**Background**

Home cooks want to crush unpeeled garlic cloves over a pan or board with one hand. They also want to rinse out the skin without losing a piece of the tool. We need a hand-held garlic press. The maker is a metal kitchenware firm with press and welding shops.

**Goals**

- Take an unpeeled clove up to 30 mm long and 18 mm thick.
- Put at least 650 N on garlic spread over the chamber floor, from a 200 N grip, through the last 20° of closing. The hand is 80 mm wide and sits at the far end of the handles.
- Start pressing a clove 25 mm long and 15 mm thick with the grips no more than 110 mm apart, over their outer faces at the middle of the hand.
- Keep skin back: no opening in the floor may pass a 3 mm ball.
- Stay open unaided while the floor is held level, with the upper handle no more than 110° from shut, so that it does not hang into the pan.
- Leave 30 mm for fingers under the lower handle, all along the hand, when the chamber stands level on a board.
- Let a finger or brush reach leftover skin and both sides of the floor, with no loose pieces.

**Constraints**

- 100,000 a year.
- At most 240 mm long, including any means of hanging, and at most 400 g.
- Hangs on a rail hook of 5 mm rod.
- Withstands dishwashers; no closed space may take in water. Food contact to Regulation (EC) 1935/2004.
- Lasts 20,000 squeezes at 200 N.
- The maker's punches need holes at least 1.2 times the sheet thickness. Its bends need an inside radius of at least one thickness.

The designer's answer:

## What one hand has to do

An 80 mm hand at the far end of a press under 240 mm long has its middle about 130 mm behind a pivot near the chamber. The main moment is therefore 200 N × 130 mm = 26 N·m. The worst case is a full grip with skin over every hole, because the floor then carries everything.

The grip span is the harder limit. A thick clove holds the handles apart just where the hand is weakest.

## Driving the shoe

I hinge the pressing shoe in the nose of the chamber, so that it closes like a jaw. The options are compared with the hand in the same place.

| Drive | Span on the 25 × 15 mm clove | Result |
|---|---|---|
| Block hung on a lever from the nose, 23 mm out | 129 mm | Fails the span unless the hand moves about 29 mm inward |
| Shoe fixed to a lever from the nose | 115 mm | About 1,270 N and six fewer pieces, but the hand must move about 9 mm inward just to reach 110 mm |
| Lever on its own pivot, pulling the shoe through two links | 97 mm | Chosen |

The fixed shoe could be made to work. It loses on margin and on cleaning. With the lever at its 110° limit, the shoe also opens only 110°, which leaves two 55° gaps on either side of a half-raised floor. The linked shoe opens 129° for 98° of lever, which gives about 64° each.

While pressing, the links turn the shoe 1.19° for each degree of lever. This trades spare force for span. Force at the middle of the holes, 23 mm from the hinge, is 26,000 / (1.19 × 23) = 950 N before friction.

## A floor that swings out

A fixed floor leaves skin at the bottom of a pocket 21 mm wide and about 22 mm deep. A loose floor gets lost. I hang the floor on the shoe's hinge pin, so it swings up 105° and stays attached. A lip at its rear gives the finger a hold.

- **Pressure:** 950 N over 20.6 × 38 mm is 1.2 MPa.
- **Sheet:** across a 20 mm span, with holes taking 2.3 mm of every 6 mm along the middle, 1.8 mm sheet reaches about 180 MPa. At 1.5 mm it would reach about 260 MPa, above the steel's yield of 205 to 230 MPa.
- **Holes:** 54 of 2.3 mm give 224 mm² of outlet. They are 1.28 times the sheet thickness. Two of them open into the edge of the narrow front tongue.
- **Support:** a ledge 0.8 mm wide on each side wall carries the floor.

## Two plates into one round handle

A solid 20 mm bar for the lower handle would add about 260 g and break the mass limit. A tube with a 0.8 mm wall carries 200 N × 86.5 mm at 78 MPa.

The chamber is 26 mm wide outside, so parallel plates cannot enter that tube. A cast fork would join them but adds a casting. Instead each 2.5 mm plate bends inward in an S, and the two ends meet in a socket in the tube's front cap. There they form a section 5 × 15 mm, which takes 17.7 N·m at 94 MPa in plain bending. The S adds local stress, so the neck stays about 25 mm high until 1 mm before the cap.

The handle rises at 28.5° to the floor. This leaves about 45 mm under the near edge of the hand. A handle parallel to the floor at the same pivot offset would leave about 1 mm.

## Pins that leave the chamber clear

The shoe sweeps across the main pivot axis, so a through pin is impossible there. Two short rivets carry the lever, one in each plate. Their 6.9 mm journals stop 0.5 mm short of the shoe's flanks.

Each link pulls 26,000 / 18.7 / 2 = 700 N. Every rivet is set against a shoulder, so forming its head cannot clamp the joint. Journals have 0.1 mm of play.

## Materials and processes

Cast aluminium would be lighter, but dishwasher detergent attacks it bare. Every piece is stainless steel 304. At 100,000 a year, press tools pay for all the sheet pieces.

| Piece | Process | What it asks of the shape |
|---|---|---|
| Side plates, 2 | Blanked, formed, ledge coined | 2.5 mm inner bend radius; a die for each hand |
| Sieve | Sheared, formed, then pierced | Parallel holes; the last row reaches the bend |
| Knuckle | Sawn tube, bored after welding | 8 mm stock |
| Plunger | Investment cast, flanks ground, eyes drilled | Arms at least 2.1 mm thick, filleted roots |
| Links, 2 | Blanked, holes drilled | Flat, 2.5 mm |
| Lever | Blanked, pressed to a channel, pierced in line | 1.5 mm sheet; 3 mm inner radius |
| Pivot rivets, 2; hinge pins, 2; plunger pin | Cold formed, riveted | Shoulders and tails |
| Handle tube | Sawn, belt polished | Square ends |
| Front and rear caps | Cold headed; the rear one drilled | Hollow spigots |
| Hanging loop | Wire former | 3 mm inner bend radius on 3 mm wire |

Nothing is bought finished; tube, wire and strip are stock sizes.

## Building from the hinge outward

1. Rivet the links to the plunger's upper eyes with one hinge pin.
2. Weld the knuckle to the sieve, then bore it.
3. Put the knuckle between the plunger's arms, pass the second hinge pin through and rivet on both plates.
4. Clamp the plates on a 21 mm gauge block. Weld their ends and the root of the V, then weld on the front cap.
5. Weld on the tube. Weld the loop into the rear cap from inside, then weld that cap on.
6. Drill the pivot holes in line, blend the welds, polish and passivate.
7. Lower the lever on, set the pivot rivets from inside, then fit the plunger pin.

## Check against the brief

| Target | Verdict |
|---|---|
| Clove 30 × 18 mm | Met: chamber 21 mm wide, about 38 mm long |
| 650 N from 200 N | To be tested: 950 N shut without friction, or an estimated 750 N with it. At 20° open, with the hand squeezing square to the lower handle, 830 N, or an estimated 690 N with friction |
| Span 110 mm | Met with the clove lying against the rear wall: 97 mm. A clove left near the hinge starts wider, so loading is to be tested |
| No 3 mm ball | Met: holes 2.3 mm, side slits 2.5 mm at most |
| Stays open, at most 110° | Met: 98°, with the lever past upright |
| 30 mm for fingers | Met: about 45 mm at the tightest place |
| Cleaning, no loose pieces | Met: about 64° on each side of the half-raised floor, or 24 mm at the middle of the holes; shoe and floor stay on their pin |
| 240 mm | Met: 218 mm with the loop |
| 400 g | Met: about 350 g |
| 5 mm hook | Met: eye 19.5 mm wide inside |
| Dishwasher, no trapped water | To be tested: the handle's seams are continuous |
| Food contact | To be tested |
| 20,000 squeezes | To be tested: the neck's weld is estimated at 24,000 with blended toes |
| Punch and bend limits | Met: the tightest holes are 2.3 mm in 1.8 mm sheet, 1.28 times; the tightest bend is 2.5 mm inside on 2.5 mm plate |
| 100,000 a year | Not shown: the processes suit it, but cycle times and shop capacity are to be worked out |

Weak spots, not yet settled:

- The neck's lower edge at the cap weld is estimated at 265 MPa at full grip, so it yields locally. The sieve's last row may reach 300 MPa if the chamber is overfilled. The edges of the plunger's hinge holes are estimated at 240 MPa, and the lever at up to 220 MPa. Before release the neck needs a larger section at the cap, the last row must move off the bend, the plunger needs thicker arms at the hinge and the lever thicker sheet; then these stresses and the mass must be worked out again, as 2 mm lever sheet alone would add about 45 g.
- The nose hinge pin reaches about 225 MPa in bending (1,035 N × 2.5 mm a side). It relies on the strength gained in cold forming.
- Prying the lever against its open stop starts to yield the neck at an estimated 130 to 150 N. The buyer must say what prying load to design for, and the neck be sized to it.
- The largest clove starts at a span of about 115 mm.
- The joints run steel on steel without bushes, so their wear needs testing.
- There is no latch, so the press can swing open on its hook.

design.py (build123d, millimetres) builds the pieces and their assembly, and ends with product, the parts list, where each made piece names the folder of its shop programs. Its other words: bodies: what moves as one, the first standing still; joins: how the copies of a body hold; joints: a tree, each at 0 in the pose drawn; after: joints that move first; holds_by: the pair that keeps a setting, or hand, or load; stops: copies that meet at the end of a range; loops: pins that close a linkage; order: each copy with the way it comes from, and how far; show: about six seconds of the product at work; stands: false if it is held, hung or bolted down; set: formed after fitting; yearly: how many are made in a year; spec: the ratings, loads, sizes and flows of such a product; turn: leaves its place by turning.

FILE: design.py
"""Stainless steel compound-lever garlic press, shut, with its sieve level.

The lever turns on two short rivets. Its pin pulls two links, which swing the plunger down over
the whole field of holes. Plunger and sieve share a hinge in the nose, and both swing out for cleaning.
"""
import math

from build123d import *


def sind(angle):
    return math.sin(math.radians(angle))


def cosd(angle):
    return math.cos(math.radians(angle))


def tand(angle):
    return math.tan(math.radians(angle))


def slope(vector):
    return math.degrees(math.atan2(vector.Y, vector.X))


def turned(corner, angle):
    x, z, *radius = corner
    return x * cosd(angle) - z * sind(angle), x * sind(angle) + z * cosd(angle), *radius


# Places and corners (x, z, radius) count from the main pivot, along the handle; "level" ones along the sieve.
PIVOT_HEIGHT, HANDLE_ANGLE = 13.4, 28.5
OPEN_ANGLE = 98
PLAY, SEAL_GAP, TOE_GAP, SIDE_GAP = 0.1, 0.2, 0.3, 0.3  # on pins and spigots, round the shoe, at its toe, under the cheeks

# Handle tube; it butts on the shoulders of two caps, whose hollow spigots centre it
TUBE_D, TUBE_L, TUBE_X, AXIS_Z = 20, 125, 43.5, -2.5
CAP_D, CAP_R, FRONT_CAP_T, REAR_CAP_T = 19.5, 0.9, 2, 1
TUBE_WALL, FRONT_SPIGOT_L, REAR_SPIGOT_L, SPIGOT_BORE, BORE_L, LEAD_IN = 0.8, 4.5, 3, 15.8, 2.5, 0.5
SPIGOT_D = TUBE_D - 2 * TUBE_WALL - PLAY
FRONT_CAP_X, REAR_CAP_X = TUBE_X - FRONT_CAP_T, TUBE_X + TUBE_L + REAR_CAP_T

# Hanging loop, on the centre line of its wire; it takes a 5 mm rail hook
WIRE_D, LOOP_X = 3, REAR_CAP_X + 1.5
LEG_Y, LEG_L = 5, 6  # legs inside the cap
SPLAY_ANGLE, TURN_ANGLE, WIRE_BEND_R = 26, 76, 4.5
CROWN_ANGLE, CROWN_R = 2 * (90 + SPLAY_ANGLE - TURN_ANGLE), 15
SPLAY_L = ((CROWN_R - WIRE_BEND_R) * sind(CROWN_ANGLE / 2) + WIRE_BEND_R * (2 * cosd(SPLAY_ANGLE) - 1) - LEG_Y) / sind(SPLAY_ANGLE)

# Pivot rivets, plunger pin and hinge pins: each is riveted against a shoulder, which leaves its joint free
PIVOT_HEAD_D, PIN_HEAD_D = 8, 5.5
HEAD_H, HEAD_CROWN, HEAD_RIM_R = 1.2, 0.3, 0.8
PIVOT_D, PIVOT_TAIL_D = 7, 5.5
PIN_D, PIN_TAIL_D, SINK_D = 5, 4, 5.2  # the hinge pins' tails end flush in countersinks
PIN_LEVEL = (9, 28)
HINGE_LEVEL = (-15.5, -6.5)
PIN_AT, HINGE_AT = turned(PIN_LEVEL, -HANDLE_ANGLE), turned(HINGE_LEVEL, -HANDLE_ANGLE)

# Chamber
CHAMBER_W, PLATE_T = 21, 2.5
FRAME_W = CHAMBER_W + 2 * PLATE_T

# Lever
LEVER_T, BACK_R = 1.5, 4.5
LEVER_W = FRAME_W + 2 * (SIDE_GAP + LEVER_T)
HUMP, WAIST, PALM = (42, 30.5, 150), (76, 18.5, 35), (130, 27, 1000)
BACK = [(-26, 40.5, 0), HUMP, WAIST, PALM, (176, 35, 0)]
CHEEK = [(27, 42, 0), (19, 30.5, 2.5), (5, 31, 24), (-14, 15, 60), (-22, 1.5, 4.5), (-4, -9, 3),  # head
         (35, 4.5, 50), (100, 5, 1500), (170, 8, 4), (170.5, 23.5, 30), (169, 31, 5), (158, 42, 0)]  # grip
DENTS, DENT_R, DENT_OFF = [(-12.6, -6.8), (17.2, -4.3)], 4, 2.5  # coined into the outer edge of each cheek
DENT_CENTRES = [(x, side * (LEVER_W / 2 + DENT_OFF), z) for side in (-1, 1) for x, z in DENTS]

# Sieve, level, from the hinge, on the middle of its sheet; its narrow tongue carries the knuckle that it swings on
SIEVE_T, KNUCKLE_D = 1.8, 8  # it bears the full grip with its holes blocked by skin
SIEVE_W, TONGUE_W, TONGUE_END, FLARE_FROM, FLARE_TO = CHAMBER_W - SEAL_GAP, 16, -1.2, 6, 15
CHAMBER_R, WALL_ANGLE = 42.5, 26  # the rear wall is an arc about the hinge
WALL_R = CHAMBER_R + SIEVE_T / 2
LIP_L, LIP_R = 3.1, 3  # the wall ends in a finger lip; under pressure its round corners bear on the neck
FALL, RISE, ARCH_X, FLOOR_R, CORNER_R = 2, 2, 17.5, 400, 3.5
FLOOR = [turned((along, -(KNUCKLE_D + SIEVE_T) / 2, r), -FALL) for along, r in ((TONGUE_END, 0), (ARCH_X, FLOOR_R))]
FLOOR += [(WALL_R, FLOOR[1][1] + (WALL_R - FLOOR[1][0]) * tand(RISE), 0)]
FLOOR_TOP, FLOOR_UNDER = ([(x, z + side * SIEVE_T / 2, r) for x, z, r in FLOOR] for side in (1, -1))
HOLE_D, HOLE_PITCH, FIRST_ROW_X, ROW_PITCH, ROWS = 2.3, 4, 6.5, 3, [4, 5] * 6
HOLES = [(FIRST_ROW_X + row * ROW_PITCH, (k - (count - 1) / 2) * HOLE_PITCH, FLOOR[0][1])
         for row, count in enumerate(ROWS) for k in range(count)]
SIEVE_SWING = 105  # until its lip meets the open lever

# Links from the plunger pin to the eyes of the plunger's arms, level, from the hinge
ARM_L, LINK_L, EYE_R = 23, 22.5, 5
LINK_SIDE = [(-EYE_R, -7, 4.8), (LINK_L / 2, -1.5, 12), (LINK_L + EYE_R, -7, 4.8)]
LINK_BLANK = [*LINK_SIDE, *((x, -y, r) for x, y, r in reversed(LINK_SIDE))]
PIN_SHUT, PIN_OPEN = (Vector(turned(PIN_LEVEL, angle)) - HINGE_LEVEL for angle in (0, OPEN_ANGLE))
ARM_SHUT, ARM_OPEN = (slope(pin) + math.degrees(math.acos((pin.length ** 2 + ARM_L ** 2 - LINK_L ** 2) / (2 * pin.length * ARM_L)))
                      for pin in (PIN_SHUT, PIN_OPEN))
SWING, EYE = ARM_OPEN - ARM_SHUT, turned((ARM_L, 0), ARM_SHUT)

# Plunger, level, from the hinge: a plain shoe that shuts flat on the sieve, and an arm on each side of the knuckle
SHOE_W, TOE_X = CHAMBER_W - 2 * SEAL_GAP, CHAMBER_R - TOE_GAP
ARM_GAP, HEEL_R = TONGUE_W + 2 * SEAL_GAP, KNUCKLE_D / 2 + SEAL_GAP
BEAD_X = 3.5  # the heel leaves room for the knuckle's weld
ARM_BACK_X, ROOT_R = EYE[0] + EYE_R, 10  # the roots pass the pivot rivets, and the plunger pin lands in them: the open stop
ARM_DRAFT, CAST_R = 12, 0.8  # behind the knuckle the arms thicken inward
PLUNGER = [*FLOOR_TOP[:2], (TOE_X, FLOOR_TOP[2][1], CORNER_R - SIEVE_T / 2), (TOE_X, -0.7, 0.3), (24, 0, 60),  # shoe
           (ARM_BACK_X, 0, ROOT_R), (ARM_BACK_X, EYE[1], 0), *(turned((along, EYE_R, 0), ARM_SHUT) for along in (ARM_L, 0))]  # arms

# Neck: each plate sweeps inward in an S, which leaves a hollow V between them; their tangs lie face to face in a socket of the front cap
NECK_X, NECK_ANGLE, TANG_X, TANG_H = 31, 60, 40.5, 15
NECK_R = 1.5 * PLATE_T  # on the middle of the sheet
FLANK_L = (CHAMBER_W / 2 - 2 * NECK_R * (1 - cosd(NECK_ANGLE))) / sind(NECK_ANGLE)
SOCKET_H, SOCKET_W, SOCKET_L, SOCKET_R = TANG_H + 2 * PLAY, 2 * (PLATE_T + PLAY), 2, 0.3
TANG_END, TANG_LOW, TANG_TOP = FRONT_CAP_X + SOCKET_L, AXIS_Z - TANG_H / 2, AXIS_Z + TANG_H / 2
TANG_L = TANG_END - NECK_X - 2 * NECK_R * sind(NECK_ANGLE) - FLANK_L * cosd(NECK_ANGLE)

# Side plates, seen from the side
NOSE_X, REAR_X = -21, 30  # level
SOLE = [(NOSE_X, 0.5, 4), (NOSE_X, -12.8, 3), (2, -13.7, 400), (REAR_X, -12.7, 6.5), (REAR_X, 3, 5)]  # level
TANG = [(TANG_X, TANG_LOW, 10), (TANG_END, TANG_LOW, LEAD_IN), (TANG_END, TANG_TOP, LEAD_IN), (TANG_X, TANG_TOP, PLATE_T / 2)]
SADDLE = [(TANG_X, 16, 3), (NECK_X, 14, 10), (22, 1.5, 8)]  # under the lever the neck stays deep right up to the cap, to bear the grip
PLATE = [*(turned(corner, -HANDLE_ANGLE) for corner in SOLE), *TANG, *SADDLE]

# Ledges, level, from the hinge: the sole is coined to a bevel outside and a ledge inside, which carries the sieve
LEDGE_FROM, LEDGE_W, BEVEL_ANGLE, UNDER_SOLE = 1, 0.8, 50, -16
BELOW_SIEVE = [(NOSE_X, UNDER_SOLE, 0), (WALL_R, UNDER_SOLE, 0), FLOOR_UNDER[2], FLOOR_UNDER[1], turned((NOSE_X, -KNUCKLE_D / 2 - SIEVE_T, 0), -FALL)]

DOWN = (Align.CENTER, Align.CENTER, Align.MAX)


def outline(corners):
    with BuildSketch() as sketch:
        with BuildLine():
            FilletPolyline([c[:2] for c in corners], radius=[c[2] for c in corners], close=True)
        make_face()
    return sketch.sketch


def lever_form(inset, skirt=-20):
    """The solid under the lever's back, inset from its outer skin."""
    with BuildPart() as form:
        with BuildSketch(Plane.XZ):
            add(outline([*BACK, (BACK[-1][0], skirt, 0), (BACK[0][0], skirt, 0)]))
            if inset:
                offset(amount=-inset)
        extrude(amount=LEVER_W / 2 - inset, both=True)
        rims = form.faces().filter_by(Axis.Y).edges()
        fillet(rims - rims.filter_by(Axis.X) - rims.filter_by(Axis.Z), BACK_R - inset)
    return form.part


def make_lever():
    with BuildPart() as lever:
        add(lever_form(0))
        add(lever_form(LEVER_T), mode=Mode.SUBTRACT)
        with BuildSketch(Plane.XZ):
            add(outline(CHEEK))
            Circle(PIVOT_TAIL_D / 2, mode=Mode.SUBTRACT)
            with Locations(PIN_AT):
                Circle(PIN_TAIL_D / 2, mode=Mode.SUBTRACT)
        extrude(amount=LEVER_W, both=True, mode=Mode.INTERSECT)
        with BuildSketch(Plane.XZ):
            with Locations(PIN_AT):
                Circle(PIN_D / 2)
        extrude(amount=LEVER_W, mode=Mode.SUBTRACT)
        with Locations(DENT_CENTRES):
            Sphere(DENT_R, rotation=(0, 90, 0), mode=Mode.SUBTRACT)
    return lever.part


def plate_sheet(run_out=0):
    """The far plate's sheet with its neck bent, before it is cut to the outline."""
    with BuildPart() as sheet:
        with BuildSketch():
            with BuildLine():
                y = (CHAMBER_W + PLATE_T) / 2
                side = Line((2 * NOSE_X, y), (NECK_X, y))
                crease = JernArc(side @ 1, side % 1, NECK_R, -NECK_ANGLE)
                flank = PolarLine(crease @ 1, FLANK_L, -NECK_ANGLE)
                throat = JernArc(flank @ 1, flank % 1, NECK_R, NECK_ANGLE)
                PolarLine(throat @ 1, TANG_L + run_out, 0)
            trace(line_width=PLATE_T)
        extrude(amount=2 * FRAME_W, both=True)
        outside = Plane.XZ.offset(-FRAME_W / 2) * Pos(HINGE_AT) * Rot(Z=-HANDLE_ANGLE)
        with BuildSketch(outside):
            add(outline(BELOW_SIEVE))
            split(bisect_by=Plane.YZ.offset(LEDGE_FROM))
        extrude(amount=PLATE_T + LEDGE_W)
        with BuildSketch(outside):
            add(outline(BELOW_SIEVE))
        extrude(amount=LEDGE_W, taper=BEVEL_ANGLE, mode=Mode.SUBTRACT)
    return sheet.part


def make_far_plate():
    with BuildPart() as plate:
        add(plate_sheet())
        with BuildSketch(Plane.XZ):
            add(outline(PLATE))
            Circle(PIVOT_D / 2, mode=Mode.SUBTRACT)
        extrude(amount=FRAME_W, both=True, mode=Mode.INTERSECT)
        with Locations(Plane((HINGE_AT[0], FRAME_W / 2, HINGE_AT[1]), z_dir=(0, 1, 0))):
            CounterSinkHole(PIN_TAIL_D / 2, SINK_D / 2, counter_sink_angle=90)
    return plate.part


def make_near_plate():
    return mirror(make_far_plate(), Plane.XZ)


def sieve_strip(width, run_out=0):
    """Floor, corner, rear wall and lip, without holes; run_out lengthens both ends."""
    with BuildPart() as strip:
        with BuildSketch(Plane.XZ):
            with BuildLine():
                front, arch, corner = (Vector(x, z) for x, z, _ in FLOOR)
                FilletPolyline(front - turned((run_out, 0), -FALL), arch, corner, (WALL_R, 0), radius=[FLOOR_R, CORNER_R])
                wall = CenterArc((0, 0), WALL_R, 0, WALL_ANGLE)
                fold = JernArc(wall @ 1, wall % 1, CORNER_R, -90)
                PolarLine(fold @ 1, LIP_L + run_out, WALL_ANGLE)
            trace(line_width=SIEVE_T)
        extrude(amount=width / 2, both=True)
    return strip.part


def make_sieve():
    with BuildPart() as sieve:
        add(sieve_strip(SIEVE_W))
        lip_end = sieve.faces().sort_by(Axis((0, 0, 0), (cosd(WALL_ANGLE), 0, sind(WALL_ANGLE))))[-1]
        fillet(lip_end.edges().filter_by(Axis.Y, reverse=True), LIP_R)
        with BuildSketch():
            Polygon((-FLARE_FROM, TONGUE_W / 2), (FLARE_FROM, TONGUE_W / 2), (FLARE_TO, SIEVE_W / 2), (-FLARE_FROM, SIEVE_W / 2), align=None)
            mirror(about=Plane.XZ)
        extrude(amount=KNUCKLE_D, both=True, mode=Mode.SUBTRACT)
        with Locations(HOLES):
            Hole(HOLE_D / 2, depth=CORNER_R)
    return sieve.part


def make_knuckle():
    with BuildPart() as knuckle:
        Cylinder(KNUCKLE_D / 2, TONGUE_W)
        Hole(PIN_D / 2)
    return knuckle.part


def between_arms():
    """The room above the shoe and in front of its heel, which follows the knuckle."""
    with BuildPart() as room:
        with BuildSketch():
            side = [(-ARM_L, ARM_GAP / 2), (EYE_R, ARM_GAP / 2), (ARM_L, ARM_GAP / 2 - (ARM_L - EYE_R) * tand(ARM_DRAFT))]
            Polygon(*((x, -y) for x, y in side), *reversed(side), align=None)
        extrude(amount=2 * ARM_L)
        fillet(room.edges().group_by(Axis.Z)[0].filter_by(Axis.Y, reverse=True), CAST_R)
        with BuildSketch(Plane.XZ):
            Circle(HEEL_R)
            with Locations((BEAD_X, 0)):
                Rectangle(ARM_L, ARM_L, align=(Align.MAX, Align.CENTER))
        extrude(amount=ARM_GAP / 2, both=True)
    return room.part


def plunger_body():
    """Shoe and arms, before the eyes are drilled."""
    with BuildPart() as plunger:
        with BuildSketch(Plane.XZ):
            add(outline(PLUNGER))
            with Locations((0, 0), EYE):
                Circle(EYE_R)
        extrude(amount=SHOE_W / 2, both=True)
        add(between_arms(), mode=Mode.SUBTRACT)
    return plunger.part


def make_plunger():
    with BuildPart() as plunger:
        add(plunger_body())
        with Locations(Plane.XZ), Locations((0, 0), EYE):
            Hole(PIN_D / 2)
    return plunger.part


def make_link():
    with BuildPart() as link:
        with BuildSketch():
            add(outline(LINK_BLANK))
            with Locations((LINK_L, 0)):
                Circle(PIN_D / 2, mode=Mode.SUBTRACT)
        extrude(amount=-PLATE_T)
        CounterSinkHole(PIN_TAIL_D / 2, SINK_D / 2, counter_sink_angle=90)
    return link.part


def rivet_head(d):
    with BuildPart() as head:
        with BuildSketch(Plane.XZ):
            add(outline([(0, 0, 0), (d / 2, 0, 0), (d / 2, HEAD_H - HEAD_CROWN, HEAD_RIM_R), (d / 5, HEAD_H, d), (0, HEAD_H, 0)]))
        revolve()
    return head.part


def make_pivot_rivet():
    with BuildPart() as rivet:
        add(rivet_head(PIVOT_HEAD_D))
        Cylinder(PIVOT_TAIL_D / 2, LEVER_T, align=DOWN)
        with Locations((0, 0, -LEVER_T)):
            Cylinder((PIVOT_D - PLAY) / 2, PLATE_T, align=DOWN)
    return rivet.part


def make_plunger_pin():
    with BuildPart() as pin:
        Cylinder(PIN_TAIL_D / 2, LEVER_W, align=DOWN)
        Cylinder((PIN_D - PLAY) / 2, LEVER_W - LEVER_T, align=DOWN)
        with Locations(Pos(), Pos(Z=-LEVER_W) * Rot(X=180)):
            add(rivet_head(PIN_HEAD_D))
    return pin.part


def make_hinge_pin():
    with BuildPart() as pin:
        Cylinder(PIN_TAIL_D / 2, FRAME_W)
        Cylinder((PIN_D - PLAY) / 2, CHAMBER_W)
        with Locations((0, 0, FRAME_W / 2)):
            Cone(PIN_TAIL_D / 2, SINK_D / 2, (SINK_D - PIN_TAIL_D) / 2, align=DOWN)
        mirror(about=Plane.XY)
    return pin.part


def make_handle_tube():
    with BuildPart() as tube:
        with BuildSketch():
            Circle(TUBE_D / 2)
            Circle(TUBE_D / 2 - TUBE_WALL, mode=Mode.SUBTRACT)
        extrude(amount=TUBE_L)
    return tube.part


def plug(thickness, spigot_l):
    """A cap with its face on z = 0 and its spigot upward."""
    with BuildPart() as cap:
        with BuildSketch(Plane.XZ):
            floor, end = thickness + spigot_l - BORE_L, thickness + spigot_l
            add(outline([(0, 0, 0), (CAP_D / 2, 0, CAP_R), (CAP_D / 2, thickness, 0), (SPIGOT_D / 2, thickness, 0),
                         (SPIGOT_D / 2, end, LEAD_IN), (SPIGOT_BORE / 2, end, 0), (SPIGOT_BORE / 2, floor, CAP_R), (0, floor, 0)]))
        revolve()
    return cap.part


def make_front_cap():
    with BuildPart() as cap:
        add(plug(FRONT_CAP_T, FRONT_SPIGOT_L))
        with BuildSketch():
            RectangleRounded(SOCKET_H, SOCKET_W, SOCKET_R)
        extrude(amount=SOCKET_L, mode=Mode.SUBTRACT)
    return cap.part


def make_rear_cap():
    with BuildPart() as cap:
        add(plug(REAR_CAP_T, REAR_SPIGOT_L))
        with Locations((0, LEG_Y), (0, -LEG_Y)):
            Hole((WIRE_D + PLAY) / 2)
    return cap.part


def make_hanging_loop():
    with BuildPart() as loop:
        with BuildLine() as path:
            leg = Line((-LEG_L, LEG_Y), (0, LEG_Y))
            splay = JernArc(leg @ 1, leg % 1, WIRE_BEND_R, SPLAY_ANGLE)
            side = PolarLine(splay @ 1, SPLAY_L, SPLAY_ANGLE)
            turn = JernArc(side @ 1, side % 1, WIRE_BEND_R, -TURN_ANGLE)
            mirror(about=Plane.XZ)
            JernArc(turn @ 1, turn % 1, CROWN_R, -CROWN_ANGLE)
        with BuildSketch(Plane(leg @ 0, z_dir=leg % 0)):
            Circle(WIRE_D / 2)
        sweep(path=path.wire())
    return loop.part


PIVOT = Pos(0, 0, PIVOT_HEIGHT)
HANDLE = PIVOT * Rot(0, -HANDLE_ANGLE, 0)
HINGE = PIVOT * Pos(HINGE_LEVEL[0], 0, HINGE_LEVEL[1])
PIN = PIVOT * Pos(PIN_LEVEL[0], 0, PIN_LEVEL[1])
LINK = HINGE * Pos(EYE[0], 0, EYE[1]) * Rot(0, -slope(PIN_SHUT - EYE), 0)
ALONG, UP, NEAR, FAR = HANDLE.x_axis.direction, HANDLE.z_axis.direction, [0, -1, 0], [0, 1, 0]

# Ratings: the hand on the middle of the grip, the clove on the middle of the holes
GRIP_N, CLOVE_N = 200, 750
BLOCKED_BAR = 12  # in the chamber at full grip, with skin over every hole
GRIP = HANDLE * Pos(PALM[0], 0, PALM[1])
CLOVE_ARM = (HOLES[0][0] + HOLES[-1][0]) / 2

POLISHED = {"material": "stainless steel 304", "finish": "polished stainless steel"}
TUMBLED = {"material": "stainless steel 304", "finish": "stainless steel"}

if __name__ == "__main__":
    rivet, link, hinge_pin = make_pivot_rivet(), make_link(), make_hinge_pin()
    assembly = Compound(children=[
        HANDLE * make_near_plate(),  # Near plate-1
        HANDLE * make_far_plate(),  # Far plate-1
        HINGE * make_sieve(),  # Sieve-1
        HINGE * Rot(90, 0, 0) * make_knuckle(),  # Knuckle-1
        HANDLE * Location((FRONT_CAP_X, 0, AXIS_Z), (0, 90, 0)) * make_front_cap(),  # Front cap-1
        HANDLE * Location((TUBE_X, 0, AXIS_Z), (0, 90, 0)) * make_handle_tube(),  # Handle tube-1
        HANDLE * Location((REAR_CAP_X, 0, AXIS_Z), (0, -90, 0)) * make_rear_cap(),  # Rear cap-1
        HANDLE * Location((LOOP_X, 0, AXIS_Z)) * make_hanging_loop(),  # Hanging loop-1
        HINGE * make_plunger(),  # Plunger-1
        *[place * Rot(90, 0, 0) * hinge_pin for place in (HINGE, LINK)],  # Hinge pin
        *[LINK * Rot(angle, 0, 0) * Pos(0, 0, FRAME_W / 2) * link for angle in (90, -90)],  # Link
        HANDLE * make_lever(),  # Lever-1
        *[PIVOT * Rot(angle, 0, 0) * Pos(0, 0, LEVER_W / 2) * rivet for angle in (90, -90)],  # Pivot rivet
        PIN * Location((0, -LEVER_W / 2, 0), (90, 0, 0)) * make_plunger_pin(),  # Plunger pin-1
    ])

product = {
    "name": "Garlic press",
    "yearly": 100000,
    "pieces": {
        "Near plate": {"folder": "near_plate", **POLISHED},
        "Far plate": {"folder": "far_plate", **POLISHED},
        "Sieve": {"folder": "sieve", **POLISHED},
        "Knuckle": {"folder": "knuckle", **POLISHED},
        "Front cap": {"folder": "front_cap", **POLISHED},
        "Handle tube": {"folder": "handle_tube", "material": "stainless steel 304", "finish": "brushed stainless steel"},
        "Rear cap": {"folder": "rear_cap", **POLISHED},
        "Hanging loop": {"folder": "hanging_loop", **POLISHED},
        "Plunger": {"folder": "plunger", **TUMBLED},
        "Link": {"folder": "link", **TUMBLED},
        "Lever": {"folder": "lever", **POLISHED},  # behind the waist it is brushed to satin
        "Pivot rivet": {"folder": "pivot_rivet", **POLISHED, "set": True},
        "Plunger pin": {"folder": "plunger_pin", **POLISHED, "set": True},
        "Hinge pin": {"folder": "hinge_pin", **POLISHED, "set": True},
    },
    "bodies": {"frame": ["Near plate-1"], "lever": ["Lever-1", "Plunger pin-1", "Pivot rivet-1", "Pivot rivet-2"],
               "links": ["Link-1", "Link-2", "Hinge pin-2"], "plunger": ["Plunger-1"], "sieve": ["Sieve-1", "Knuckle-1"]},

    # All welds are laser seams, and only the neck's take filler wire. With a gauge block in the chamber, the plates are joined across
    # the tangs' ends and by a bead 5 mm wide up the whole root of the V. A 1 mm fillet runs round the tangs at the front cap
    # and fills the notch above them; the seams on the caps' shoulders run all round and seal the handle
    "joins": [
        ["Knuckle-1", "Sieve-1", "weld"], ["Near plate-1", "Far plate-1", "weld"],
        ["Front cap-1", "Near plate-1", "weld"], ["Front cap-1", "Far plate-1", "weld"],
        ["Handle tube-1", "Front cap-1", "weld"], ["Rear cap-1", "Handle tube-1", "weld"], ["Hanging loop-1", "Rear cap-1", "weld"],
        ["Hinge pin-1", "Near plate-1", "stake"], ["Hinge pin-1", "Far plate-1", "stake"],
        ["Hinge pin-2", "Link-1", "stake"], ["Hinge pin-2", "Link-2", "stake"],
        ["Pivot rivet-1", "Lever-1", "stake"], ["Pivot rivet-2", "Lever-1", "stake"], ["Plunger pin-1", "Lever-1", "stake"],
    ],
    "joints": [
        {"name": "lever", "type": "hinge", "on": "frame", "moves": "lever", "at": PIVOT.position, "axis": NEAR,
         "range": [0, OPEN_ANGLE], "holds_by": "hand"},
        {"name": "plunger", "type": "hinge", "on": "frame", "moves": "plunger", "at": HINGE.position, "axis": NEAR, "range": [0, SWING]},
        {"name": "links", "type": "hinge", "on": "lever", "moves": "links", "at": PIN.position, "axis": NEAR},
        {"name": "sieve", "type": "hinge", "on": "frame", "moves": "sieve", "at": HINGE.position, "axis": NEAR,
         "range": [0, SIEVE_SWING], "after": {"lever": OPEN_ANGLE}, "holds_by": "hand"},
    ],
    "loops": [{"between": ["links", "plunger"], "at": LINK.position, "axis": NEAR}],
    "stops": [
        {"joint": "lever", "at": 0, "between": ["Plunger-1", "Sieve-1"]},
        {"joint": "lever", "at": OPEN_ANGLE, "between": ["Plunger pin-1", "Plunger-1"]},
        {"joint": "sieve", "at": 0, "between": ["Sieve-1", "Near plate-1"]},
        {"joint": "sieve", "at": 0, "between": ["Sieve-1", "Far plate-1"]},
        {"joint": "sieve", "at": SIEVE_SWING, "between": ["Sieve-1", "Lever-1"]},
    ],
    "order": [
        {"put": ["Plunger-1"]},
        {"put": ["Hinge pin-2"], "from": NEAR, "travel": 35},
        {"put": ["Link-1"], "from": NEAR, "travel": 10},
        {"put": ["Link-2"], "from": FAR, "travel": 10},
        {"group": "sieve", "steps": [{"put": ["Sieve-1"]}, {"put": ["Knuckle-1"], "from": [0, 0, 1], "travel": 30}]},
        {"put": ["@sieve"], "turn": {"at": HINGE.position, "axis": NEAR, "angle": -45}, "from": [-1, 0, 0], "travel": 60},
        {"put": ["Hinge pin-1"], "from": NEAR, "travel": 35},
        {"put": ["Far plate-1"], "from": FAR, "travel": 20},
        {"put": ["Near plate-1"], "from": NEAR, "travel": 20},
        {"put": ["Front cap-1"], "from": ALONG, "travel": 20},
        {"put": ["Handle tube-1"], "from": ALONG, "travel": 20},
        {"group": "end", "steps": [{"put": ["Rear cap-1"]}, {"put": ["Hanging loop-1"], "from": ALONG, "travel": 15}]},
        {"put": ["@end"], "from": ALONG, "travel": 20},
        {"put": ["Lever-1"], "from": UP, "travel": 60},  # once the frame is drilled in line, polished and passivated
        {"put": ["Pivot rivet-1"], "path": [[0, FRAME_W / 2, 0], [-50, 0, 15]]},  # from inside; a plain block between the plates backs both
        {"put": ["Pivot rivet-2"], "path": [[0, -FRAME_W / 2, 0], [-50, 0, 15]]},
        {"put": ["Plunger pin-1"], "from": NEAR, "travel": 40},  # its thinner tail finds the links' holes
    ],
    "show": [
        {"move": {"lever": OPEN_ANGLE}, "seconds": 1.5},
        {"move": {"sieve": 65}, "seconds": 1},
        {"move": {"sieve": 0}, "seconds": 1},
        {"move": {"lever": 25}, "seconds": 1},
        {"move": {"lever": 0}, "seconds": 1.5},
    ],
    "stands": False,
    "spec": {
        "size": [None, 33, None],
        "grams": 350,
        "work": [{"drive": "lever", "by": "hand", "out": "plunger", "travel": 125, "newtons": CLOVE_N * CLOVE_ARM}],
        "loads": [{"on": "Lever-1", "newtons": GRIP_N, "way": -UP, "at": GRIP.position},
                  {"joint": "lever", "newtons": GRIP_N}, {"in": "Sieve-1", "bar": BLOCKED_BAR}],
    },
}
